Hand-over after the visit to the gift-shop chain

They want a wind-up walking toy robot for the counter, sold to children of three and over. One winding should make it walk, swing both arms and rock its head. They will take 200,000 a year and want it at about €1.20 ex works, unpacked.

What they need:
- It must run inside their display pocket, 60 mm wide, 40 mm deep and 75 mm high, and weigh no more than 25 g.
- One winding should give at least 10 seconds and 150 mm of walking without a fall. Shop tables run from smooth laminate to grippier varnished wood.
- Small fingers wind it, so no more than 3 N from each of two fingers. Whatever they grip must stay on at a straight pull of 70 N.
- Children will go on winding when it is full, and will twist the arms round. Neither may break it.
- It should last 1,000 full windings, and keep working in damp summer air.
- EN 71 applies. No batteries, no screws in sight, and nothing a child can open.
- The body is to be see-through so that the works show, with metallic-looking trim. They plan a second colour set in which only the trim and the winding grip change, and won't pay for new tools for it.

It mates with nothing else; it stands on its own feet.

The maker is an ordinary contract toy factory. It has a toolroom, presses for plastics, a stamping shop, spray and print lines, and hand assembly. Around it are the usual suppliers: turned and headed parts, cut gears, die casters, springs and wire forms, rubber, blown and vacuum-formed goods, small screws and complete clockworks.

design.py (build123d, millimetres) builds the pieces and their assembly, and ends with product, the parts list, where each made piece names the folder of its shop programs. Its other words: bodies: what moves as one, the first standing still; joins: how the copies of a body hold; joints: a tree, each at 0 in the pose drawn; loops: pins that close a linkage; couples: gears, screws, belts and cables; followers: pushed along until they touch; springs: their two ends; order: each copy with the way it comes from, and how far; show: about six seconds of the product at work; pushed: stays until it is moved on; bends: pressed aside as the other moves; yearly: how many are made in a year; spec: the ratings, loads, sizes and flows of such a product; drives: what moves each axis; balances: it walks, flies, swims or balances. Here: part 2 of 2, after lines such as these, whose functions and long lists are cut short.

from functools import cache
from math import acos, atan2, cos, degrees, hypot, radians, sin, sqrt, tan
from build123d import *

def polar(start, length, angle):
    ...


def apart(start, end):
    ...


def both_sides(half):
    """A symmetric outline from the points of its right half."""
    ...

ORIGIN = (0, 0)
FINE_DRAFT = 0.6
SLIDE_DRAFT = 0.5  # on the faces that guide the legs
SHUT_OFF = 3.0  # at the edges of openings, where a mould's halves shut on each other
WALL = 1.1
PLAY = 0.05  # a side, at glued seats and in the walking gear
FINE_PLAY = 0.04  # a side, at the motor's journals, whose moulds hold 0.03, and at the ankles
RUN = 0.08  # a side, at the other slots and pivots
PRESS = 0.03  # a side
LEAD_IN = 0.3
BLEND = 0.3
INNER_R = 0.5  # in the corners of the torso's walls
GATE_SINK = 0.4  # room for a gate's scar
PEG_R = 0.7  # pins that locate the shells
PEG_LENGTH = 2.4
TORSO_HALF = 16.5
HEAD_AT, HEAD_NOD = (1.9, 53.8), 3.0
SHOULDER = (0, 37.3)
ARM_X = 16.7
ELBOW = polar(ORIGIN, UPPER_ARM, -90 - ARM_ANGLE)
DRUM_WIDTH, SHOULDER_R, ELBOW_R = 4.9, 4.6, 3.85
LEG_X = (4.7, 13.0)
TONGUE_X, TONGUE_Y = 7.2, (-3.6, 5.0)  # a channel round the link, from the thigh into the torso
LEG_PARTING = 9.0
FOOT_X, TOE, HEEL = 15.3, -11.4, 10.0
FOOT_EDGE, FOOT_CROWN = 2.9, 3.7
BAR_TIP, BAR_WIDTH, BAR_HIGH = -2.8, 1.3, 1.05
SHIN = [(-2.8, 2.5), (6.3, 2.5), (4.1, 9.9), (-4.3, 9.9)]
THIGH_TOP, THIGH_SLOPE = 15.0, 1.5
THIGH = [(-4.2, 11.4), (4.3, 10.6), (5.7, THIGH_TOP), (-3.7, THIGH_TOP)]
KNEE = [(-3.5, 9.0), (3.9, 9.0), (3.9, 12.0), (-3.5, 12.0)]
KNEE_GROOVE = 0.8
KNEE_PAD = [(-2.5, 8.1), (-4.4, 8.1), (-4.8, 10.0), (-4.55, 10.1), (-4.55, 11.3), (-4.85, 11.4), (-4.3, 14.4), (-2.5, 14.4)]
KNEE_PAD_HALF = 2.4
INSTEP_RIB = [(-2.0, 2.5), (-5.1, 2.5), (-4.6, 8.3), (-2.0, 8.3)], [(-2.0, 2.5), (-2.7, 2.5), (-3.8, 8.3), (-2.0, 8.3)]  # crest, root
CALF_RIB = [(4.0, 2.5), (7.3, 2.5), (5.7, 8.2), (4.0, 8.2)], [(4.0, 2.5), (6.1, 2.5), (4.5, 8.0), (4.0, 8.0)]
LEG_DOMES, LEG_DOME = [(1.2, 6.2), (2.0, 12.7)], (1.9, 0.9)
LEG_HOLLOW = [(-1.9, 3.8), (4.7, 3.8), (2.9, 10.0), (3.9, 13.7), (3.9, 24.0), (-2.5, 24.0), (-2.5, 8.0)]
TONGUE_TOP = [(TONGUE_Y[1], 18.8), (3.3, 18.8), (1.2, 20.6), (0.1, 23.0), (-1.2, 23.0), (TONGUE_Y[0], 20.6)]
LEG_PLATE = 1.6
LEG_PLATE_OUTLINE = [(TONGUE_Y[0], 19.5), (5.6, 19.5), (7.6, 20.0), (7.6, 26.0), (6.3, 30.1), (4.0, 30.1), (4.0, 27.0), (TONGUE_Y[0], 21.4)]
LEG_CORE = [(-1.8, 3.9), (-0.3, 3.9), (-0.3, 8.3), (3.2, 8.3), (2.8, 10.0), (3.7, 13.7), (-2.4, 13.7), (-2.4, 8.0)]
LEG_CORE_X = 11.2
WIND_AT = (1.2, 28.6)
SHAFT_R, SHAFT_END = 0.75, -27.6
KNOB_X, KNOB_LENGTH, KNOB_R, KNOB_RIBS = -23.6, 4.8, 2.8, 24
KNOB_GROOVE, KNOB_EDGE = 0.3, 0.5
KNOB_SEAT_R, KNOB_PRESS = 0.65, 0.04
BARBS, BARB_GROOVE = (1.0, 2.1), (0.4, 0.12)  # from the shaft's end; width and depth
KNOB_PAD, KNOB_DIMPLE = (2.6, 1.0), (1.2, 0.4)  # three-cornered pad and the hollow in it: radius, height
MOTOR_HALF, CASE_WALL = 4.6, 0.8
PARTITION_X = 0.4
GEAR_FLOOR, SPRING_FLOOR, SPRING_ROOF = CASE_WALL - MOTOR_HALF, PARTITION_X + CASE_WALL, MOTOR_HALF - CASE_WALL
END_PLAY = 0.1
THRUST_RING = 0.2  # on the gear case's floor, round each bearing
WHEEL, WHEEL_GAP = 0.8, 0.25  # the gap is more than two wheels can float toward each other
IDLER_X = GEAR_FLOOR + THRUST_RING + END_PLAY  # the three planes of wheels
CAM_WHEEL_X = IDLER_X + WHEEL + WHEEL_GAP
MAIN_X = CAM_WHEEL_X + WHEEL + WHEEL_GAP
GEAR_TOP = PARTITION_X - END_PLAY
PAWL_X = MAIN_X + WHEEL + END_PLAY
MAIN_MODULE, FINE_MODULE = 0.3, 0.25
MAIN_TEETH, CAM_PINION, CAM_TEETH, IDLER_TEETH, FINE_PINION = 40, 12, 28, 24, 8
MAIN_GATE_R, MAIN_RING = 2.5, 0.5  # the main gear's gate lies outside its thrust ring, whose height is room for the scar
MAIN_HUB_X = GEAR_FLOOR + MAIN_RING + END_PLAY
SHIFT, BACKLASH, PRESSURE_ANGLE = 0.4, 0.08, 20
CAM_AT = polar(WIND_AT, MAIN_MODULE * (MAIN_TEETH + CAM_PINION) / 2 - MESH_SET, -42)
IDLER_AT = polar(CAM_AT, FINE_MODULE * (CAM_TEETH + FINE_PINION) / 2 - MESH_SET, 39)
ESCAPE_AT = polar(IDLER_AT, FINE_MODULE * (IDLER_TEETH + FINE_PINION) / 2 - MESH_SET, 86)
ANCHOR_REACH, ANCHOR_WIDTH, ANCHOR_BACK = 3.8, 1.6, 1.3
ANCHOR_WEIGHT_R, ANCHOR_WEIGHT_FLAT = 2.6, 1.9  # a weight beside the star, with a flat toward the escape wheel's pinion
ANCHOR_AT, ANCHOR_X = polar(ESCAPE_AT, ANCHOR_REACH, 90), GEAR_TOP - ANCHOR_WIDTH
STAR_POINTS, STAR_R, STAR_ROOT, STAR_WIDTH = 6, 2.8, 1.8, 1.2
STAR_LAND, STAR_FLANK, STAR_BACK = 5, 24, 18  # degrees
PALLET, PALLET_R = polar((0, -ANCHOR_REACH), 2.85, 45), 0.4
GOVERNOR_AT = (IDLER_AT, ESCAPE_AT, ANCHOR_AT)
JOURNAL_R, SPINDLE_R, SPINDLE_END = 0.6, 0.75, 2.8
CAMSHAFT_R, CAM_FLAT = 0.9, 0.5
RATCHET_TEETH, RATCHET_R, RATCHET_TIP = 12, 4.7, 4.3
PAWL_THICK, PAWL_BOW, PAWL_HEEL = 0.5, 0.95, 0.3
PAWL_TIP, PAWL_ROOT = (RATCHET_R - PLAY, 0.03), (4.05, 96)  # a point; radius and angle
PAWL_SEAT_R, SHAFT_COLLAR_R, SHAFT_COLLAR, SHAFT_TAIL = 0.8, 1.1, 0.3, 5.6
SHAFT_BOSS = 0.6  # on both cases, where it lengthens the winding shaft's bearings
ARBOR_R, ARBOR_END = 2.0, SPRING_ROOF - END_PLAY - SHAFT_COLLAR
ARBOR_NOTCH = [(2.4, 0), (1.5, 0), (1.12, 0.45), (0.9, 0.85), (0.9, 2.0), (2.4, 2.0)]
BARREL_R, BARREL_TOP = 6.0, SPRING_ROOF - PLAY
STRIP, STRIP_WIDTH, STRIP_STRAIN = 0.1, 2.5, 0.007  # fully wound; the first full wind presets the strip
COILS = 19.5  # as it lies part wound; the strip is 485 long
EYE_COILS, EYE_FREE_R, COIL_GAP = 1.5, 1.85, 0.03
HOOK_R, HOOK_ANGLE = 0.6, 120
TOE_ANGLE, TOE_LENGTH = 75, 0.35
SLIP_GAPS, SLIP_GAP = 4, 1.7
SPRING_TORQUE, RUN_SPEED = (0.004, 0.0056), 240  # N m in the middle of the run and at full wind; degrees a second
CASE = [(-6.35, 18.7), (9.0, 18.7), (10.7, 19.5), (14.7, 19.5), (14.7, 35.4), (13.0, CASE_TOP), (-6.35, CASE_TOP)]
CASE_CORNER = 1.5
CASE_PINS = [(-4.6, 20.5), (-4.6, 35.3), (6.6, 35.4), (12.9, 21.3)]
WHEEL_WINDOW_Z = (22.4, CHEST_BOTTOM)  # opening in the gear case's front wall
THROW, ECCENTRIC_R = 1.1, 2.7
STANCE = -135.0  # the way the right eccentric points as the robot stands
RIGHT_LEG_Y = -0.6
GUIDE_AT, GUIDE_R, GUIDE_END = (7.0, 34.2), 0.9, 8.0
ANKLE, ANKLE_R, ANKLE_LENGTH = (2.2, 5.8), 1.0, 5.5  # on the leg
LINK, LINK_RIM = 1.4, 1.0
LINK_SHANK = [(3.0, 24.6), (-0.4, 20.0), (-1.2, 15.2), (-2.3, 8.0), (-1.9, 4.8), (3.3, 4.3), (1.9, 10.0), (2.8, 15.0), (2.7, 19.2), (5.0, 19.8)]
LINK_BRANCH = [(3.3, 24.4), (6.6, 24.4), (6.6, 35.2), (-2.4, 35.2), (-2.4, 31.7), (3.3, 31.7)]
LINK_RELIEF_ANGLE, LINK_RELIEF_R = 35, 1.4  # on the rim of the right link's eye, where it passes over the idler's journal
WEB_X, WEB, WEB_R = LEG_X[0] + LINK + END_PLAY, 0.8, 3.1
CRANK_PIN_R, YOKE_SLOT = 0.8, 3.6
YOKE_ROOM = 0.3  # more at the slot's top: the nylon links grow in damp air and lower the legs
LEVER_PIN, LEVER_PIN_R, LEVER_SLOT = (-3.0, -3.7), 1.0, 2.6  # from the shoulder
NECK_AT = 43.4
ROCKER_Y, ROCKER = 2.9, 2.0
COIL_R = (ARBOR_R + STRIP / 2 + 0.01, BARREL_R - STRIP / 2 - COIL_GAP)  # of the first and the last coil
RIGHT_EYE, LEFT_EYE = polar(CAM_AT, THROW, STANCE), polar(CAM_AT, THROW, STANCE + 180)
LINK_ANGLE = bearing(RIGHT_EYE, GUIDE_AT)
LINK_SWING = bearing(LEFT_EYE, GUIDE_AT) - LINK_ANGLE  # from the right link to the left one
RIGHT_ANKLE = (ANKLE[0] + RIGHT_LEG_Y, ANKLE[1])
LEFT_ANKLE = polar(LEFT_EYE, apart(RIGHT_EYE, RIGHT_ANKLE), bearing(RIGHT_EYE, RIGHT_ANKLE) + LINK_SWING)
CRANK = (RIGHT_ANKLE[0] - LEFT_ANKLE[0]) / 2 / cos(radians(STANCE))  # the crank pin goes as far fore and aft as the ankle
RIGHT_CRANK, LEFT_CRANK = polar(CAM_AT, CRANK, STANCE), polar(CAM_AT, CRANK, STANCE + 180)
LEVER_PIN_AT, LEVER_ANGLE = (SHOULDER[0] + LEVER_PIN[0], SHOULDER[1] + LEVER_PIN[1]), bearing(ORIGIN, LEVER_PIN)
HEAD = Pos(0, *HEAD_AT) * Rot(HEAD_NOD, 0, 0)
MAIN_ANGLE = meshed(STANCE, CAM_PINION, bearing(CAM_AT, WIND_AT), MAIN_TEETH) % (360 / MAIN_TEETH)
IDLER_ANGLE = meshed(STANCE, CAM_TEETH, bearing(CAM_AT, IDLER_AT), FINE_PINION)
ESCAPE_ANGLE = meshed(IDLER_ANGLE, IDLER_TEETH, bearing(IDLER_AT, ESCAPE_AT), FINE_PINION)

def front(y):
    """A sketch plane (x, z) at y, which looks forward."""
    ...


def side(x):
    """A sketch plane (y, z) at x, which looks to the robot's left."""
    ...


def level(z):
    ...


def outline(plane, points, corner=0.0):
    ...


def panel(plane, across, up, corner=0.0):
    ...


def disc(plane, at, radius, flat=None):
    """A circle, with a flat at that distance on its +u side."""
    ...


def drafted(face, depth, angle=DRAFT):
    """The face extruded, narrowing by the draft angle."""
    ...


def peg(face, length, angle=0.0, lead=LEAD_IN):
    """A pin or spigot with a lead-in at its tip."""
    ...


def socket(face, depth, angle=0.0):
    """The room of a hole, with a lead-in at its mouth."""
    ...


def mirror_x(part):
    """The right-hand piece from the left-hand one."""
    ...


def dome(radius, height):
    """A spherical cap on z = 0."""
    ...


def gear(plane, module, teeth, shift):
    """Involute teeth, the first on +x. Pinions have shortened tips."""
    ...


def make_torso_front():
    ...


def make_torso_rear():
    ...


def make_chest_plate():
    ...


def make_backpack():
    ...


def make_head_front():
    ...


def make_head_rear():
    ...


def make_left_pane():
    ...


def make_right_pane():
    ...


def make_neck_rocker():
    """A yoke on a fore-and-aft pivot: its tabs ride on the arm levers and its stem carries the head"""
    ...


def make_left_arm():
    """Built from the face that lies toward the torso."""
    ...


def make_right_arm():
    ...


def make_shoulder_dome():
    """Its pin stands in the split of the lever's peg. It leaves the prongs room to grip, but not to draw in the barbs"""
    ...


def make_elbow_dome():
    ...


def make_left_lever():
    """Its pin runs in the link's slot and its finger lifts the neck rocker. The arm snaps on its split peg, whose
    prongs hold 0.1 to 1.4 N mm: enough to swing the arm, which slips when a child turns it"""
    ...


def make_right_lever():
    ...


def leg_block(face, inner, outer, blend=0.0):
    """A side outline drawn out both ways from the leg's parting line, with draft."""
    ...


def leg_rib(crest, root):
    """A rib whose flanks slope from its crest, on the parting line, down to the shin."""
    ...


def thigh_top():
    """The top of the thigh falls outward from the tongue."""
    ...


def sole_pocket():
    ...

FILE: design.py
@cache
def make_left_leg():
    inner, outer = LEG_X
    parting = side(LEG_PARTING)
    with BuildPart() as foot:
        with BuildSketch(parting) as profile:
            with BuildLine():
                Polyline((TOE + 0.45, FOOT_EDGE), (TOE - 0.15, -1), (HEEL + 0.15, -1), (HEEL - 0.45, FOOT_EDGE))
                ThreePointArc((HEEL - 0.45, FOOT_EDGE), (0, FOOT_CROWN), (TOE + 0.45, FOOT_EDGE))
            make_face()
            fillet(profile.vertices().group_by(Axis.Y)[-1], 0.4)
        add(leg_block(profile.sketch.face(), inner, FOOT_X + 1))
        split(bisect_by=Plane((FOOT_X, 0, 0), z_dir=(FOOT_EDGE + 0.3, 0, FOOT_X - outer)), keep=Keep.BOTTOM)
        fillet(foot.faces().sort_by(Axis.X)[-1].edges().sort_by(Axis.Z)[1:], 0.35)
    with BuildPart() as leg:
        add(foot.part)
        for end, way in ((TOE + 0.15, 1), (HEEL - 0.15, -1)):
            bar = [(end - way * 0.15, -1), (end + way * 0.2, BAR_HIGH), (end + way * (BAR_WIDTH - 0.1), BAR_HIGH), (end + way * (BAR_WIDTH + 0.1), -1)]
            add(drafted(-outline(side(inner), bar, BLEND), inner - BAR_TIP, SLIDE_DRAFT))
        split(bisect_by=Plane.XY)
        add(leg_block(outline(parting, SHIN, BLEND + 0.1), inner, outer, BLEND))
        add(leg_block(outline(parting, THIGH, BLEND + 0.1), inner, outer, BLEND))
        add(leg_block(outline(parting, KNEE), inner, outer - KNEE_GROOVE))
        add(leg_block(outline(parting, KNEE_PAD), LEG_PARTING - KNEE_PAD_HALF, LEG_PARTING + KNEE_PAD_HALF))
        add([leg_rib(*INSTEP_RIB), leg_rib(*CALF_RIB)])
        with Locations(*[side(outer).location * Pos(*at) for at in LEG_DOMES]):
            add(dome(*LEG_DOME))
        split(bisect_by=thigh_top(), keep=Keep.BOTTOM)
        root = [(y, THIGH_TOP - WALL / 2) for y in TONGUE_Y]
        extrude(outline(side(inner), [*root, *TONGUE_TOP]), TONGUE_X - inner)
        extrude(outline(side(TONGUE_X), LEG_PLATE_OUTLINE, 0.6), LEG_PLATE)
        # The crank pin runs in the plate's upright slot and keeps the sole level
        with BuildSketch(side(TONGUE_X), mode=Mode.PRIVATE) as yoke:
            with Locations((RIGHT_CRANK[0] - RIGHT_LEG_Y, CAM_AT[1] - (LEFT_ANKLE[1] - RIGHT_ANKLE[1]) / 2 + YOKE_ROOM / 2)):
                SlotCenterToCenter(YOKE_SLOT + YOKE_ROOM, 2 * (CRANK_PIN_R + PLAY), rotation=90)
        add(socket(yoke.sketch.face(), LEG_PLATE), mode=Mode.SUBTRACT)
        add(drafted(outline(side(inner), LEG_HOLLOW, 0.4), WEB_X - inner), mode=Mode.SUBTRACT)
        add(drafted(outline(side(WEB_X), LEG_CORE, 0.4), LEG_CORE_X - WEB_X), mode=Mode.SUBTRACT)
        add(socket(disc(side(WEB_X), ANKLE, ANKLE_R + FINE_PLAY), ANKLE_LENGTH + END_PLAY), mode=Mode.SUBTRACT)
        add(sole_pocket(), mode=Mode.SUBTRACT)
    return leg.part


def make_right_leg():
    return mirror_x(make_left_leg())


@cache
def make_left_link():
    """The black piece in the leg. It rides on the eccentric, slides on the guide stud, carries the leg at the ankle
    and works the arm's lever. It is built where the right one stands."""
    reach, inner = apart(CAM_AT, GUIDE_AT), LEG_X[0]
    guide = polar(RIGHT_EYE, reach, LINK_ANGLE)
    slots = [(guide, 2 * THROW + LEAD_IN, GUIDE_R + PLAY, LINK_ANGLE), (LEVER_PIN_AT, LEVER_SLOT, LEVER_PIN_R + RUN, LEVER_ANGLE)]
    with BuildPart() as link:
        with BuildSketch(side(inner)):
            add([outline(Plane.XY, LINK_SHANK, 0.5), outline(Plane.XY, LINK_BRANCH)])
            with Locations(polar(RIGHT_EYE, reach / 2, LINK_ANGLE)):
                Rectangle(reach, 2 * (GUIDE_R + PLAY + LINK_RIM), rotation=LINK_ANGLE)
            with Locations(RIGHT_EYE):
                Circle(ECCENTRIC_R + PLAY + LINK_RIM)
            for at, length, half, angle in slots:
                with Locations(at):
                    SlotCenterToCenter(length, 2 * (half + LINK_RIM), rotation=angle)
        extrude(amount=LINK)
        add(socket(-disc(side(inner + LINK), RIGHT_EYE, ECCENTRIC_R + PLAY), LINK), mode=Mode.SUBTRACT)
        # The stud comes from the motor's side, the lever's pin from the other
        for (at, length, half, angle), mouth, way in zip(slots, (inner, inner + LINK), (1, -1)):
            with BuildSketch(side(mouth), mode=Mode.PRIVATE) as slot:
                with Locations(at):
                    SlotCenterToCenter(length, 2 * half, rotation=angle)
            add(socket(slot.sketch.face() if way > 0 else -slot.sketch.face(), LINK), mode=Mode.SUBTRACT)
        add(peg(disc(side(inner + LINK), RIGHT_ANKLE, ANKLE_R), ANKLE_LENGTH))
    return link.part


def link_relief():
    """Room in the right link's inner face for the gate's scar on the idler's journal"""
    at = polar(RIGHT_EYE, ECCENTRIC_R + PLAY + LINK_RIM, LINK_RELIEF_ANGLE)
    return drafted(-disc(side(-LEG_X[0]), at, LINK_RELIEF_R), GATE_SINK + END_PLAY, 2 * SHUT_OFF)


@cache
def make_right_link():
    with BuildPart() as link:
        add(mirror_x(make_left_link()))
        add(link_relief(), mode=Mode.SUBTRACT)
    return link.part


@cache
def make_eccentric():
    """It carries the link; its web keeps the link on, and its crank pin leads the leg's plate"""
    start, centre = MOTOR_HALF + END_PLAY, (THROW, 0)
    with BuildPart() as cam:
        add(peg(-disc(level(WEB_X), centre, ECCENTRIC_R), WEB_X - start))
        extrude(disc(level(WEB_X), centre, WEB_R), WEB)
        add(peg(disc(level(WEB_X + WEB), (CRANK, 0), CRANK_PIN_R), LEG_PLATE))
        add(socket(disc(level(start), ORIGIN, CAMSHAFT_R - PRESS, CAM_FLAT - PRESS), WEB_X + WEB - start), mode=Mode.SUBTRACT)
    return cam.part


# ---------------------------------------------------------------- spring motor


def case_room(plane):
    with BuildSketch() as room:
        add(outline(Plane.XY, CASE, CASE_CORNER))
        offset(amount=-CASE_WALL)
        with Locations(*CASE_PINS):
            Circle(PEG_R + CASE_WALL, mode=Mode.SUBTRACT)
    return plane * room.face()


def case_outside(way):
    """A half of the motor's case, solid: way -1 is the gear side."""
    rim = PARTITION_X if way < 0 else SPRING_FLOOR
    face = outline(level(rim), CASE, CASE_CORNER)
    return drafted(face if way > 0 else -face, MOTOR_HALF - way * rim, FINE_DRAFT)


def case_fittings(way):
    """What stands on the outside of each half: the boss of the winding shaft, and the stud that guides the link."""
    boss, stud = (disc(level(way * MOTOR_HALF), at, radius) for at, radius in ((WIND_AT, SHAFT_R + CASE_WALL), (GUIDE_AT, GUIDE_R)))
    boss, stud = (face if way > 0 else -face for face in (boss, stud))
    return [drafted(boss, SHAFT_BOSS), peg(stud, GUIDE_END - MOTOR_HALF)]


@cache
def make_gear_case():
    """Its four pins enter the partition first, and so lead its bearings onto the journals."""
    rim = level(PARTITION_X)
    bearings = [(WIND_AT, SHAFT_R, MAIN_RING), (CAM_AT, CAMSHAFT_R, THRUST_RING), *[(at, JOURNAL_R, THRUST_RING) for at in GOVERNOR_AT]]
    with BuildPart() as case:
        add([case_outside(-1), *case_fittings(-1)])
        add(drafted(-case_room(rim), PARTITION_X - GEAR_FLOOR, FINE_DRAFT), mode=Mode.SUBTRACT)
        # The front wall is open from the rim to the floor, and shows the wheels through the belly
        opening = panel(rim, (CASE[0][0] - CASE_WALL, CASE[0][0] + CASE_WALL + INNER_R), WHEEL_WINDOW_Z)
        add(drafted(-opening, PARTITION_X - GEAR_FLOOR, SHUT_OFF), mode=Mode.SUBTRACT)
        for at, radius, height in bearings:
            ring = level(GEAR_FLOOR + height)
            extrude(disc(ring, at, radius + CASE_WALL), -height)
            add(socket(-disc(ring, at, radius + FINE_PLAY), height + CASE_WALL + SHAFT_BOSS), mode=Mode.SUBTRACT)
        add([peg(disc(rim, at, PEG_R), CASE_WALL + PEG_LENGTH) for at in CASE_PINS])
    return case.part


@cache
def make_partition():
    """The train is stood in its deep bearings on one side; on the other it is the open barrel that takes the spring."""
    plane, floor = level(PARTITION_X), level(SPRING_FLOOR)
    nose = (BARREL_R + HOOK_R - STRIP, 0)
    seat = polar(nose, HOOK_R - STRIP, 180 + TOE_ANGLE)  # where the spring's toe bears
    inner, outer = (polar(seat, length, TOE_ANGLE - 90) for length in (-1, 1))
    with BuildSketch() as barrel:
        Circle(BARREL_R + CASE_WALL)
        Circle(BARREL_R, mode=Mode.SUBTRACT)
        with PolarLocations(0, SLIP_GAPS):
            Polygon(inner, outer, (outer[0], -SLIP_GAP), (inner[0], -SLIP_GAP), align=None, mode=Mode.SUBTRACT)
        corner = Vertex(BARREL_R, seat[1], 0)
        ends = [barrel.vertices().sort_by_distance(corner.rotate(Axis.Z, 360 * k / SLIP_GAPS).center())[0] for k in range(SLIP_GAPS)]
        fillet(ends, HOOK_R - STRIP)
    with BuildPart() as plate:
        extrude(outline(plane, CASE, CASE_CORNER), CASE_WALL)
        extrude(floor * Pos(*WIND_AT) * Rot(0, 0, MAIN_ANGLE) * barrel.sketch, BARREL_TOP - SPRING_FLOOR, dir=(0, 0, 1))
        bearings = [(CAM_AT, CAMSHAFT_R, BARREL_TOP), *[(at, JOURNAL_R, SPINDLE_END + END_PLAY) for at in GOVERNOR_AT]]
        for at, radius, end in bearings:
            extrude(disc(floor, at, radius + FINE_PLAY + CASE_WALL), BARREL_TOP - SPRING_FLOOR)
            add(socket(disc(plane, at, radius + FINE_PLAY), end - PARTITION_X), mode=Mode.SUBTRACT)
        for at, radius in [(WIND_AT, ARBOR_R + END_PLAY), *[(at, PEG_R - PRESS) for at in CASE_PINS]]:
            add(socket(disc(plane, at, radius), CASE_WALL), mode=Mode.SUBTRACT)
    return plate.part


@cache
def make_spring_case():
    """It covers the barrel once the spring is seen to be hooked."""
    rim, roof, depth = level(SPRING_FLOOR), level(SPRING_ROOF), SPRING_ROOF - SPRING_FLOOR
    with BuildPart() as room:
        extrude(case_room(rim), depth)
        fillet(room.faces().sort_by(Axis.Z)[-1].edges(), CASE_WALL / 2)
    with BuildPart() as case:
        add([case_outside(1), *case_fittings(1)])
        add(room.part, mode=Mode.SUBTRACT)
        extrude(disc(rim, WIND_AT, BARREL_R + CASE_WALL + PLAY), depth, mode=Mode.SUBTRACT)
        for at, radius in ((WIND_AT, SHAFT_R + FINE_PLAY), (CAM_AT, CAMSHAFT_R + RUN)):
            add(socket(disc(roof, at, radius), CASE_WALL + SHAFT_BOSS), mode=Mode.SUBTRACT)
        add([socket(disc(rim, at, PEG_R - PRESS), depth) for at in CASE_PINS], mode=Mode.SUBTRACT)
    return case.part


@cache
def make_main_gear():
    recess, step = level(MAIN_X + WHEEL), 360 / RATCHET_TEETH
    with BuildPart() as wheel:
        extrude(gear(level(MAIN_X), MAIN_MODULE, MAIN_TEETH, -SHIFT), GEAR_TOP - MAIN_X)
        saw = [polar(ORIGIN, r, step * k) for k in range(RATCHET_TEETH) for r in (RATCHET_TIP, RATCHET_R)]
        extrude(outline(recess, saw), GEAR_TOP - MAIN_X, mode=Mode.SUBTRACT)
        # The teeth are bevelled at the mouth, which closes the pawl's arms as they go in
        bevel = RATCHET_R - RATCHET_TIP
        add(drafted(-disc(level(GEAR_TOP), ORIGIN, RATCHET_R + PLAY), bevel + 2 * PLAY, 45), mode=Mode.SUBTRACT)
        # A rib of the hub takes the gate, and keeps its scar off the thrust ring
        with BuildSketch(level(MAIN_HUB_X)):
            Circle(SHAFT_R + WALL)
            SlotCenterPoint((MAIN_GATE_R / 2, 0), (MAIN_GATE_R, 0), WALL)
        extrude(amount=MAIN_X - MAIN_HUB_X)
        add(socket(-disc(recess, ORIGIN, SHAFT_R + FINE_PLAY), MAIN_X + WHEEL - MAIN_HUB_X), mode=Mode.SUBTRACT)
    return wheel.part


@cache
def make_pawl():
    """The spring's arbor, with two springy arms that drive the main gear one way and click past it the other.
    The arms are strained by about 1 %, both at each click and under the fully wound spring."""
    radius, angle = PAWL_ROOT
    roots = [polar(ORIGIN, radius - inward, angle) for inward in (0, PAWL_THICK + 0.1)]
    tips = [(PAWL_TIP[0] - PAWL_HEEL, PAWL_THICK), (PAWL_TIP[0] - PAWL_THICK - PAWL_HEEL, PAWL_TIP[1])]
    with BuildSketch(level(PAWL_X)) as arm:
        with BuildLine():
            for tip, root in zip(tips, roots):
                SagittaArc(root, tip, PAWL_BOW)
            Polyline(tips[0], PAWL_TIP, tips[1])
            spoke = [polar(ORIGIN, ARBOR_R - 0.2, angle + turn) for turn in (-3, 45)]
            Polyline(roots[1], *spoke, polar(ORIGIN, radius - 0.1, angle + 16), roots[0])
        make_face()
        fillet(arm.vertices().sort_by_distance((*roots[1], 0))[0], BLEND)
    with BuildPart() as pawl:
        for turn in (0, 180):
            extrude(arm.sketch.rotate(Axis.Z, turn), GEAR_TOP - PAWL_X)
        add(peg(disc(level(PAWL_X), ORIGIN, ARBOR_R), ARBOR_END - PAWL_X))  # its lead-in spreads the spring's eye
        # At the first turn of the knob the spring's inner hook slides down the flat and round this nose
        with BuildSketch(level(SPRING_FLOOR)):
            Polygon(*ARBOR_NOTCH, align=None)
            with Locations((COIL_R[0] - HOOK_R, 0)):
                Circle(HOOK_R - STRIP / 2 - COIL_GAP, mode=Mode.SUBTRACT)
        extrude(amount=MOTOR_HALF, mode=Mode.SUBTRACT)
        add(socket(-disc(level(ARBOR_END), ORIGIN, PAWL_SEAT_R - PRESS), ARBOR_END - PAWL_X), mode=Mode.SUBTRACT)
    return pawl.part


def spring_line():
    """The strip's middle line from the inner hook to the toe: start, heading and (angle, radius) of each bend."""
    (first, last), close, rest = COIL_R, round(2 * EYE_COILS), round(2 * (COILS - EYE_COILS))
    crossings = [first + k * (STRIP + COIL_GAP) / 2 for k in range(close + 1)]  # where the strip crosses the x axis
    crossings += [crossings[-1] + (last - crossings[-1]) * (k + 1) / rest for k in range(rest)]
    bends = [(-HOOK_ANGLE, HOOK_R), *[(-180, (a + b) / 2) for a, b in zip(crossings, crossings[1:])], (TOE_ANGLE, HOOK_R)]
    return polar((first - HOOK_R, 0), HOOK_R, HOOK_ANGLE), HOOK_ANGLE - 90, bends


@cache
def make_mainspring():
    point, heading, bends = spring_line()
    with BuildPart() as spring:
        with BuildSketch(level(SPRING_FLOOR + PLAY)):
            with BuildLine():
                faces = [[polar(point, way * STRIP / 2, heading + 90)] for way in (-1, 1)]
                for angle, radius in bends:
                    turn = 90 if angle > 0 else -90
                    centre = polar(point, radius, heading + turn)
                    for way, face in zip((-1, 1), faces):
                        r = radius - way * STRIP / 2 * turn / 90
                        face.append(polar(centre, r, heading - turn + angle))
                        ThreePointArc(face[-2], polar(centre, r, heading - turn + angle / 2), face[-1])
                    point, heading = polar(centre, radius, heading - turn + angle), heading + angle
                Line(faces[0][0], faces[1][0])
                tail = [polar(face[-1], TOE_LENGTH, heading) for face in faces]
                Polyline(faces[0][-1], *tail, faces[1][-1])
            make_face()
        extrude(amount=STRIP_WIDTH)
    return spring.part


@cache
def make_camshaft():
    """The eccentrics are pressed up to the shoulders of its flats, and leave it END_PLAY each way.
    Its right end lies sunk in the eccentric, which keeps the gate's scar off the leg."""
    with BuildPart() as shaft:
        extrude(gear(level(CAM_WHEEL_X), FINE_MODULE, CAM_TEETH, -SHIFT), WHEEL)
        extrude(gear(level(CAM_WHEEL_X + WHEEL), MAIN_MODULE, CAM_PINION, SHIFT), GEAR_TOP - CAM_WHEEL_X - WHEEL)
        extrude(disc(level(0), ORIGIN, CAMSHAFT_R), MOTOR_HALF + END_PLAY, both=True)
        for way, end in ((-1, WEB_X + WEB - GATE_SINK), (1, WEB_X + WEB)):  # flats half a turn apart
            seat = Plane(level(way * (MOTOR_HALF + END_PLAY)).location * Rot(0, 0, 90 + way * 90))
            extrude(disc(seat, ORIGIN, CAMSHAFT_R, CAM_FLAT), way * (end - MOTOR_HALF - END_PLAY))
        ends = shaft.faces().sort_by(Axis.Z)
        chamfer(ends[0].edges() + ends[-1].edges(), LEAD_IN)
    return shaft.part


def spindle():
    """The spindle of the three governor pieces. Its long end bears on the floor of its hole in the partition."""
    with BuildPart() as pin:
        add(peg(-disc(level(IDLER_X), ORIGIN, JOURNAL_R), IDLER_X + MOTOR_HALF - PLAY))
        extrude(disc(level(IDLER_X), ORIGIN, SPINDLE_R), GEAR_TOP - IDLER_X)
        add(peg(disc(level(GEAR_TOP), ORIGIN, JOURNAL_R), SPINDLE_END - GEAR_TOP))
    return pin.part


@cache
def make_idler():
    with BuildPart() as idler:
        add(spindle())
        extrude(gear(level(IDLER_X), FINE_MODULE, IDLER_TEETH, -SHIFT), WHEEL)
        extrude(gear(level(IDLER_X + WHEEL), FINE_MODULE, FINE_PINION, SHIFT), WHEEL + 2 * WHEEL_GAP)
    return idler.part


@cache
def make_escape_wheel():
    step = 360 / STAR_POINTS
    phase = 90 + step / 2 - ESCAPE_ANGLE  # stands midway between two beats
    with BuildPart() as wheel:
        add(spindle())
        extrude(gear(level(IDLER_X), FINE_MODULE, FINE_PINION, SHIFT), GEAR_TOP - STAR_WIDTH - END_PLAY - IDLER_X)
        land = STAR_LAND / 2
        tooth = ((STAR_ROOT, -land - STAR_BACK), (STAR_R, -land), (STAR_R, land), (STAR_ROOT, land + STAR_FLANK))
        star = [polar(ORIGIN, r, phase + step * k + a) for k in range(STAR_POINTS) for r, a in tooth]
        extrude(outline(level(GEAR_TOP - END_PLAY), star), -STAR_WIDTH)
    return wheel.part


@cache
def make_anchor():
    """It rocks from pallet to pallet on the escape wheel; its zinc weight holds the pace to 2.2 cycles a second at full wind."""
    u, v = PALLET
    with BuildPart() as anchor:
        add(spindle())
        with BuildSketch(level(ANCHOR_X)):
            Polygon(*both_sides([(u - 0.3, -0.6), (u - 0.3, v), (u + PALLET_R, v), (u + 0.55, -0.2), (1.2, ANCHOR_BACK)]), align=None)
            with Locations((-u, v), (u, v)):
                Circle(PALLET_R)
        extrude(amount=ANCHOR_WIDTH)
        with BuildSketch(level(ANCHOR_X), mode=Mode.PRIVATE) as weight:
            Circle(ANCHOR_WEIGHT_R)
            split(bisect_by=front(ANCHOR_BACK))
            split(bisect_by=front(-ANCHOR_WEIGHT_FLAT), keep=Keep.BOTTOM)
        add(drafted(-weight.sketch.face(), ANCHOR_X - IDLER_X))
    return anchor.part

def shaft_profile():
    """(radius, z) from the knob's end to the tail. The pawl is pressed up to the collar, which keeps the shaft in the motor."""
    collar = ARBOR_END + SHAFT_COLLAR
    return [
        (0, SHAFT_END), (KNOB_SEAT_R - LEAD_IN, SHAFT_END), (KNOB_SEAT_R, SHAFT_END + LEAD_IN), (KNOB_SEAT_R, KNOB_X),
        (SHAFT_R, KNOB_X + LEAD_IN), (SHAFT_R, PAWL_X), (PAWL_SEAT_R, PAWL_X + LEAD_IN), (PAWL_SEAT_R, ARBOR_END),
        (SHAFT_COLLAR_R, ARBOR_END), (SHAFT_COLLAR_R, collar), (SHAFT_R, collar),
        (SHAFT_R, SHAFT_TAIL - LEAD_IN), (SHAFT_R - LEAD_IN, SHAFT_TAIL), (0, SHAFT_TAIL),
    ]


@cache
def make_winding_shaft():
    width, depth = BARB_GROOVE
    with BuildPart() as shaft:
        with BuildSketch(Plane.XZ):
            Polygon(*shaft_profile(), align=None)
            with Locations(*[(KNOB_SEAT_R - depth, SHAFT_END + at) for at in BARBS]):
                Rectangle(2 * depth, width, align=Align.MIN, mode=Mode.SUBTRACT)
        revolve(axis=Axis.Z)
    return shaft.part


@cache
def make_knob():
    """Built from the face toward the torso, outward. It is pressed on until the shaft meets the floor of its hole."""
    step = 360 / KNOB_RIBS
    with BuildPart() as knob:
        ribs = [polar(ORIGIN, r, step * (k + turn)) for k in range(KNOB_RIBS) for r, turn in ((KNOB_R + PLAY, 0), (KNOB_R + PLAY - KNOB_GROOVE, 0.5))]
        add(drafted(outline(level(0), ribs, 0.2), KNOB_LENGTH, FINE_DRAFT))
        with BuildSketch(Plane.XZ) as blank:
            Rectangle(KNOB_R + PLAY, KNOB_LENGTH, align=Align.MIN)
            fillet(blank.vertices().group_by(Axis.Y)[-1].sort_by(Axis.X)[-1], KNOB_EDGE)
        revolve(axis=Axis.Z, mode=Mode.INTERSECT)
        pad, dimple = ([polar(ORIGIN, radius, 120 * k) for k in range(3)] for radius, _ in (KNOB_PAD, KNOB_DIMPLE))
        add(drafted(outline(level(KNOB_LENGTH), pad, BLEND), KNOB_PAD[1], 5))
        add(drafted(-outline(level(KNOB_LENGTH + KNOB_PAD[1]), dimple, BLEND), KNOB_DIMPLE[1], 5), mode=Mode.SUBTRACT)
        add(socket(disc(level(0), ORIGIN, KNOB_SEAT_R - KNOB_PRESS), KNOB_X - SHAFT_END), mode=Mode.SUBTRACT)
    return knob.part


def axle(at=ORIGIN, angle=0.0, x=0.0):
    """Lays a piece's z along the robot's x, through a point of the side view."""
    return side(x).location * Pos(*at) * Rot(0, 0, angle)


def outward(hand, at, x):
    """Points a piece's z away from the robot's middle."""
    return Pos(hand * x, *at) * Rot(0, hand * 90, 0)


if __name__ == "__main__":
    elbow_at = (SHOULDER[0] + ELBOW[0], SHOULDER[1] + ELBOW[1])
    swung = Pos(0, *LEFT_EYE) * Rot(LINK_SWING, 0, 0) * Pos(0, *RIGHT_EYE).inverse()
    assembly = Compound(children=[
        Location() * make_torso_rear(),  # Torso rear-1
        Location() * make_torso_front(),  # Torso front-1
        Location() * make_chest_plate(),  # Chest plate-1
        Location() * make_backpack(),  # Backpack-1
        HEAD * make_head_front(),  # Head front-1
        HEAD * make_head_rear(),  # Head rear-1
        HEAD * make_left_pane(),  # Left pane-1
        HEAD * make_right_pane(),  # Right pane-1
        Location() * make_neck_rocker(),  # Neck rocker-1
        Pos(ARM_X, *SHOULDER) * make_left_arm(),  # Left arm-1
        Pos(-ARM_X, *SHOULDER) * make_right_arm(),  # Right arm-1
        *[outward(hand, SHOULDER, ARM_X + DRUM_WIDTH) * make_shoulder_dome() for hand in (1, -1)],  # Shoulder dome
        *[outward(hand, elbow_at, ARM_X + DRUM_WIDTH) * make_elbow_dome() for hand in (1, -1)],  # Elbow dome
        Pos(0, *SHOULDER) * make_left_lever(),  # Left lever-1
        Pos(0, *SHOULDER) * make_right_lever(),  # Right lever-1
        Pos(0, LEFT_ANKLE[0] - ANKLE[0], LEFT_ANKLE[1] - ANKLE[1]) * make_left_leg(),  # Left leg-1
        Pos(0, RIGHT_LEG_Y, 0) * make_right_leg(),  # Right leg-1
        swung * make_left_link(),  # Left link-1
        Location() * make_right_link(),  # Right link-1
        axle(CAM_AT, STANCE + 180) * make_eccentric(),  # Eccentric-1
        axle(CAM_AT, STANCE) * Rot(180, 0, 0) * make_eccentric(),  # Eccentric-2
        axle() * make_gear_case(),  # Gear case-1
        axle() * make_partition(),  # Partition-1
        axle() * make_spring_case(),  # Spring case-1
        axle(WIND_AT, MAIN_ANGLE) * make_mainspring(),  # Mainspring-1
        axle(WIND_AT, MAIN_ANGLE) * make_pawl(),  # Pawl-1
        axle(WIND_AT, MAIN_ANGLE) * make_main_gear(),  # Main gear-1
        axle(CAM_AT, STANCE) * make_camshaft(),  # Camshaft-1
        axle(IDLER_AT, IDLER_ANGLE) * make_idler(),  # Idler-1
        axle(ESCAPE_AT, ESCAPE_ANGLE) * make_escape_wheel(),  # Escape wheel-1
        axle(ANCHOR_AT) * make_anchor(),  # Anchor-1
        axle(WIND_AT) * make_winding_shaft(),  # Winding shaft-1
        outward(-1, WIND_AT, -KNOB_X) * make_knob(),  # Knob-1
    ])

SILVER, BLUE, WHITE, BLACK = "#c6c9cb paint", "#0b35d0 translucent plastic", "#f0eee6 plastic", "#101012 plastic"
SLICK_POM, SLICK_PA = "acetal (POM), lubricated", "PA6, lubricated"  # with 2% silicone mixed in
MADE = {
    "Torso rear": ("ABS", BLUE), "Torso front": ("ABS", BLUE), "Chest plate": ("ABS", SILVER), "Backpack": ("ABS", SILVER),
    "Head front": ("ABS", SILVER), "Head rear": ("ABS", SILVER), "Left pane": ("ABS", BLUE), "Right pane": ("ABS", BLUE),
    "Neck rocker": ("ABS", BLUE), "Left arm": ("ABS", BLUE), "Right arm": ("ABS", BLUE),
    "Shoulder dome": ("ABS", SILVER), "Elbow dome": ("ABS", SILVER), "Left leg": ("ABS", SILVER), "Right leg": ("ABS", SILVER),
    "Left lever": ("acetal (POM)", WHITE), "Right lever": ("acetal (POM)", WHITE),
    "Left link": ("PA6", BLACK), "Right link": ("PA6", BLACK), "Eccentric": (SLICK_POM, WHITE),
    "Gear case": (SLICK_POM, WHITE), "Partition": (SLICK_POM, WHITE), "Spring case": (SLICK_POM, WHITE),
    "Pawl": ("PA6", WHITE), "Main gear": (SLICK_POM, WHITE), "Camshaft": (SLICK_PA, WHITE),
    "Idler": (SLICK_POM, WHITE), "Escape wheel": (SLICK_PA, WHITE), "Anchor": ("zinc", "zinc"),
    "Mainspring": ("stainless spring steel 301", "stainless steel"), "Winding shaft": ("cold-heading steel C10C", "nickel"),
    "Knob": ("acetal (POM)", "#e01818 plastic"),
}
pieces = {name: {"folder": name.lower().replace(" ", "_"), "material": material, "finish": finish} for name, (material, finish) in MADE.items()}
pieces["Pawl"]["flexible"] = pieces["Mainspring"]["flexible"] = True

ACROSS, BACK = (1, 0, 0), (0, 1, 0)
LEFT, RIGHT, AHEAD = ACROSS, (-1, 0, 0), (0, -1, 0)
NOSE_WAY = (0, *polar(ORIGIN, -1, HEAD_NOD))
NAPE_WAY = (0, *polar(ORIGIN, 1, HEAD_NOD))
LINK_X, PLATE_X = LEG_X[0] + LINK / 2, TONGUE_X + LEG_PLATE / 2
STRIP_X = SPRING_FLOOR + PLAY + STRIP_WIDTH / 2
OUTER_HOOK = (STRIP_X, *polar(WIND_AT, BARREL_R + HOOK_R, MAIN_ANGLE - 5 - 360 * COILS))
INNER_HOOK = (STRIP_X, *polar(WIND_AT, ARBOR_R - HOOK_R / 2, MAIN_ANGLE + 15))
CYCLE = 360 * CAM_TEETH * IDLER_TEETH / FINE_PINION**2  # degrees of the escape wheel for two steps


def hinge(name, on, moves, at, x=0.0, **more):
    return {"name": name, "type": "hinge", "on": on, "moves": moves, "at": (x, *at), "axis": ACROSS, **more}


def slot(slotted, pinned, at, x, angle):
    return {"between": [slotted, pinned], "type": "slot", "at": (x, *at), "axis": ACROSS, "along": (0, *polar(ORIGIN, 1, angle))}


def put(*copies, way, travel=30):
    return {"put": list(copies), "from": way, "travel": travel}


product = {
    "name": "Wind-up walking toy robot",
    "yearly": 200000,
    "pieces": pieces,
    "bodies": {
        "torso": ["Torso rear-1"],
        "main gear": ["Main gear-1"],
        "winder": ["Winding shaft-1", "Pawl-1", "Knob-1"],
        "camshaft": ["Camshaft-1", "Eccentric-1", "Eccentric-2"],
        "idler": ["Idler-1"],
        "escape wheel": ["Escape wheel-1"],
        "anchor": ["Anchor-1"],
        "left link": ["Left link-1"],
        "right link": ["Right link-1"],
        "left leg": ["Left leg-1"],
        "right leg": ["Right leg-1"],
        "left arm": ["Left lever-1", "Left arm-1", "Shoulder dome-1", "Elbow dome-1"],
        "right arm": ["Right lever-1", "Right arm-1", "Shoulder dome-2", "Elbow dome-2"],
        "head": ["Neck rocker-1", "Head front-1", "Head rear-1", "Left pane-1", "Right pane-1"],
    },
    "joins": [
        ["Torso front-1", "Torso rear-1", "glue"], ["Chest plate-1", "Torso front-1", "glue"], ["Backpack-1", "Torso rear-1", "glue"],
        ["Head front-1", "Head rear-1", "glue"], ["Neck rocker-1", "Head front-1", "glue"],
        ["Left pane-1", "Head front-1", "glue"], ["Right pane-1", "Head front-1", "glue"],
        ["Left lever-1", "Left arm-1", "snap"], ["Right lever-1", "Right arm-1", "snap"],
        ["Shoulder dome-1", "Left arm-1", "glue"], ["Elbow dome-1", "Left arm-1", "glue"],
        ["Shoulder dome-2", "Right arm-1", "glue"], ["Elbow dome-2", "Right arm-1", "glue"],
        ["Partition-1", "Gear case-1", "press"], ["Spring case-1", "Gear case-1", "press"],  # the torso also shuts these in
        ["Pawl-1", "Winding shaft-1", "press"], ["Knob-1", "Winding shaft-1", "press"],  # on knurls
        ["Eccentric-1", "Camshaft-1", "press"], ["Eccentric-2", "Camshaft-1", "press"],  # on flats; the legs' plates keep them on
    ],
    "joints": [
        hinge("run", "torso", "main gear", WIND_AT, MAIN_X),
        hinge("wind", "main gear", "winder", WIND_AT, lifted=True),  # it is wound in the hand
        hinge("camshaft", "torso", "camshaft", CAM_AT),
        hinge("idler", "torso", "idler", IDLER_AT),
        hinge("escape wheel", "torso", "escape wheel", ESCAPE_AT),
        hinge("anchor", "torso", "anchor", ANCHOR_AT, range=(-15, 15)),  # the teeth push it 7.5 degrees each way, and it flies on to 12
        hinge("left hip", "camshaft", "left link", LEFT_EYE, LINK_X),
        hinge("right hip", "camshaft", "right link", RIGHT_EYE, -LINK_X),
        hinge("left ankle", "left link", "left leg", LEFT_ANKLE, PLATE_X, range=(-2.5, 10.5)),
        hinge("right ankle", "right link", "right leg", RIGHT_ANKLE, -PLATE_X, range=(-10.5, 2.5)),
        hinge("left shoulder", "torso", "left arm", SHOULDER, TORSO_HALF, range=(-12, 10.5)),
        hinge("right shoulder", "torso", "right arm", SHOULDER, -TORSO_HALF, range=(-12, 10.5)),
        {"name": "neck", "type": "hinge", "on": "torso", "moves": "head", "at": (0, ROCKER_Y, NECK_AT), "axis": BACK, "range": (-5, 5)},
    ],
    "loops": [
        slot("left link", "torso", GUIDE_AT, LINK_X, LINK_ANGLE + LINK_SWING),
        slot("right link", "torso", GUIDE_AT, -LINK_X, LINK_ANGLE),
        slot("left leg", "camshaft", LEFT_CRANK, PLATE_X, 90),
        slot("right leg", "camshaft", RIGHT_CRANK, -PLATE_X, 90),
        slot("left link", "left arm", LEVER_PIN_AT, LINK_X, LEVER_ANGLE + LINK_SWING),
        slot("right link", "right arm", LEVER_PIN_AT, -LINK_X, LEVER_ANGLE),
    ],
    "couples": [  # the main gear drives; the escape wheel sets the pace, so the train is counted back from it
        {"follows": "idler", "drive": "escape wheel", "ratio": -FINE_PINION / IDLER_TEETH, "between": ["Idler-1", "Escape wheel-1"]},
        {"follows": "camshaft", "drive": "idler", "ratio": -FINE_PINION / CAM_TEETH, "between": ["Camshaft-1", "Idler-1"]},
        {"follows": "run", "drive": "camshaft", "ratio": -CAM_PINION / MAIN_TEETH, "between": ["Main gear-1", "Camshaft-1"]},
    ],
    "followers": [
        {"joint": "anchor", "between": ["Anchor-1", "Escape wheel-1"], "pushed": True},
        {"joint": "neck", "between": ["Neck rocker-1", "Left lever-1", "Right lever-1"], "pushed": True},
    ],
    "bends": [["Pawl-1", "Main gear-1"]],
    "order": [
        {"group": "winder", "steps": [{"put": ["Winding shaft-1"]}, put("Pawl-1", way=RIGHT, travel=35), put("Main gear-1", way=RIGHT)]},
        {"group": "motor", "steps": [
            {"put": ["Partition-1"]},
            put("@winder", way=RIGHT, travel=10),
            put("Camshaft-1", way=RIGHT, travel=12),
            put("Escape wheel-1", way=RIGHT, travel=8),
            put("Anchor-1", way=RIGHT, travel=8),
            put("Idler-1", way=RIGHT, travel=8),
            put("Gear case-1", way=RIGHT, travel=35),
            # A winder pushes the coil into the open barrel at any angle; one turn of the shaft catches both its ends
            put("Mainspring-1", way=LEFT, travel=10),
            put("Spring case-1", way=LEFT, travel=12),
            put("Left link-1", way=LEFT),
            put("Eccentric-1", way=LEFT, travel=12),
            put("Left leg-1", way=LEFT),
            put("Right link-1", way=RIGHT, travel=40),
            put("Eccentric-2", way=RIGHT),
            put("Right leg-1", way=RIGHT, travel=40),
            put("Knob-1", way=RIGHT),  # against an anvil on the shaft's tail
        ]},
        {"group": "left arm", "steps": [{"put": ["Left lever-1"]}, put("Left arm-1", way=LEFT), put("Shoulder dome-1", "Elbow dome-1", way=LEFT)]},
        {"group": "right arm", "steps": [{"put": ["Right lever-1"]}, put("Right arm-1", way=RIGHT), put("Shoulder dome-2", "Elbow dome-2", way=RIGHT)]},
        {"put": ["Torso rear-1"]},
        put("Neck rocker-1", way=AHEAD),
        put("@motor", way=AHEAD),
        {"put": ["@left arm"], "path": [(LINK + END_PLAY, 0, 0), (0, -30, 0)]},
        {"put": ["@right arm"], "path": [(-LINK - END_PLAY, 0, 0), (0, -30, 0)]},
        put("Torso front-1", way=AHEAD),
        put("Chest plate-1", way=AHEAD),
        put("Backpack-1", way=BACK),
        put("Head front-1", way=NOSE_WAY),
        put("Head rear-1", way=NAPE_WAY),
        put("Left pane-1", "Right pane-1", way=NOSE_WAY),
    ],
    # The one drive is the mainspring between these two pieces; it has no controller, and weakens as it runs down
    "drives": [{"joint": "run", "by": ["Partition-1", "Main gear-1"], "rated": SPRING_TORQUE[0], "peak": SPRING_TORQUE[1], "speed": RUN_SPEED}],
    "springs": [{"copy": "Mainspring-1", "from": ["torso", OUTER_HOOK], "to": ["winder", INNER_HOOK]}],
    "balances": True,  # it walks, and stands on the bars of one foot at a time
    "show": [{"move": {"wind": 720}, "seconds": 1.5}, {"move": {"escape wheel": 5 * CYCLE}, "seconds": 4.5, "steady": True}],
    "spec": {"size": [52.5, 33, 63.5], "grams": 18.5},
}
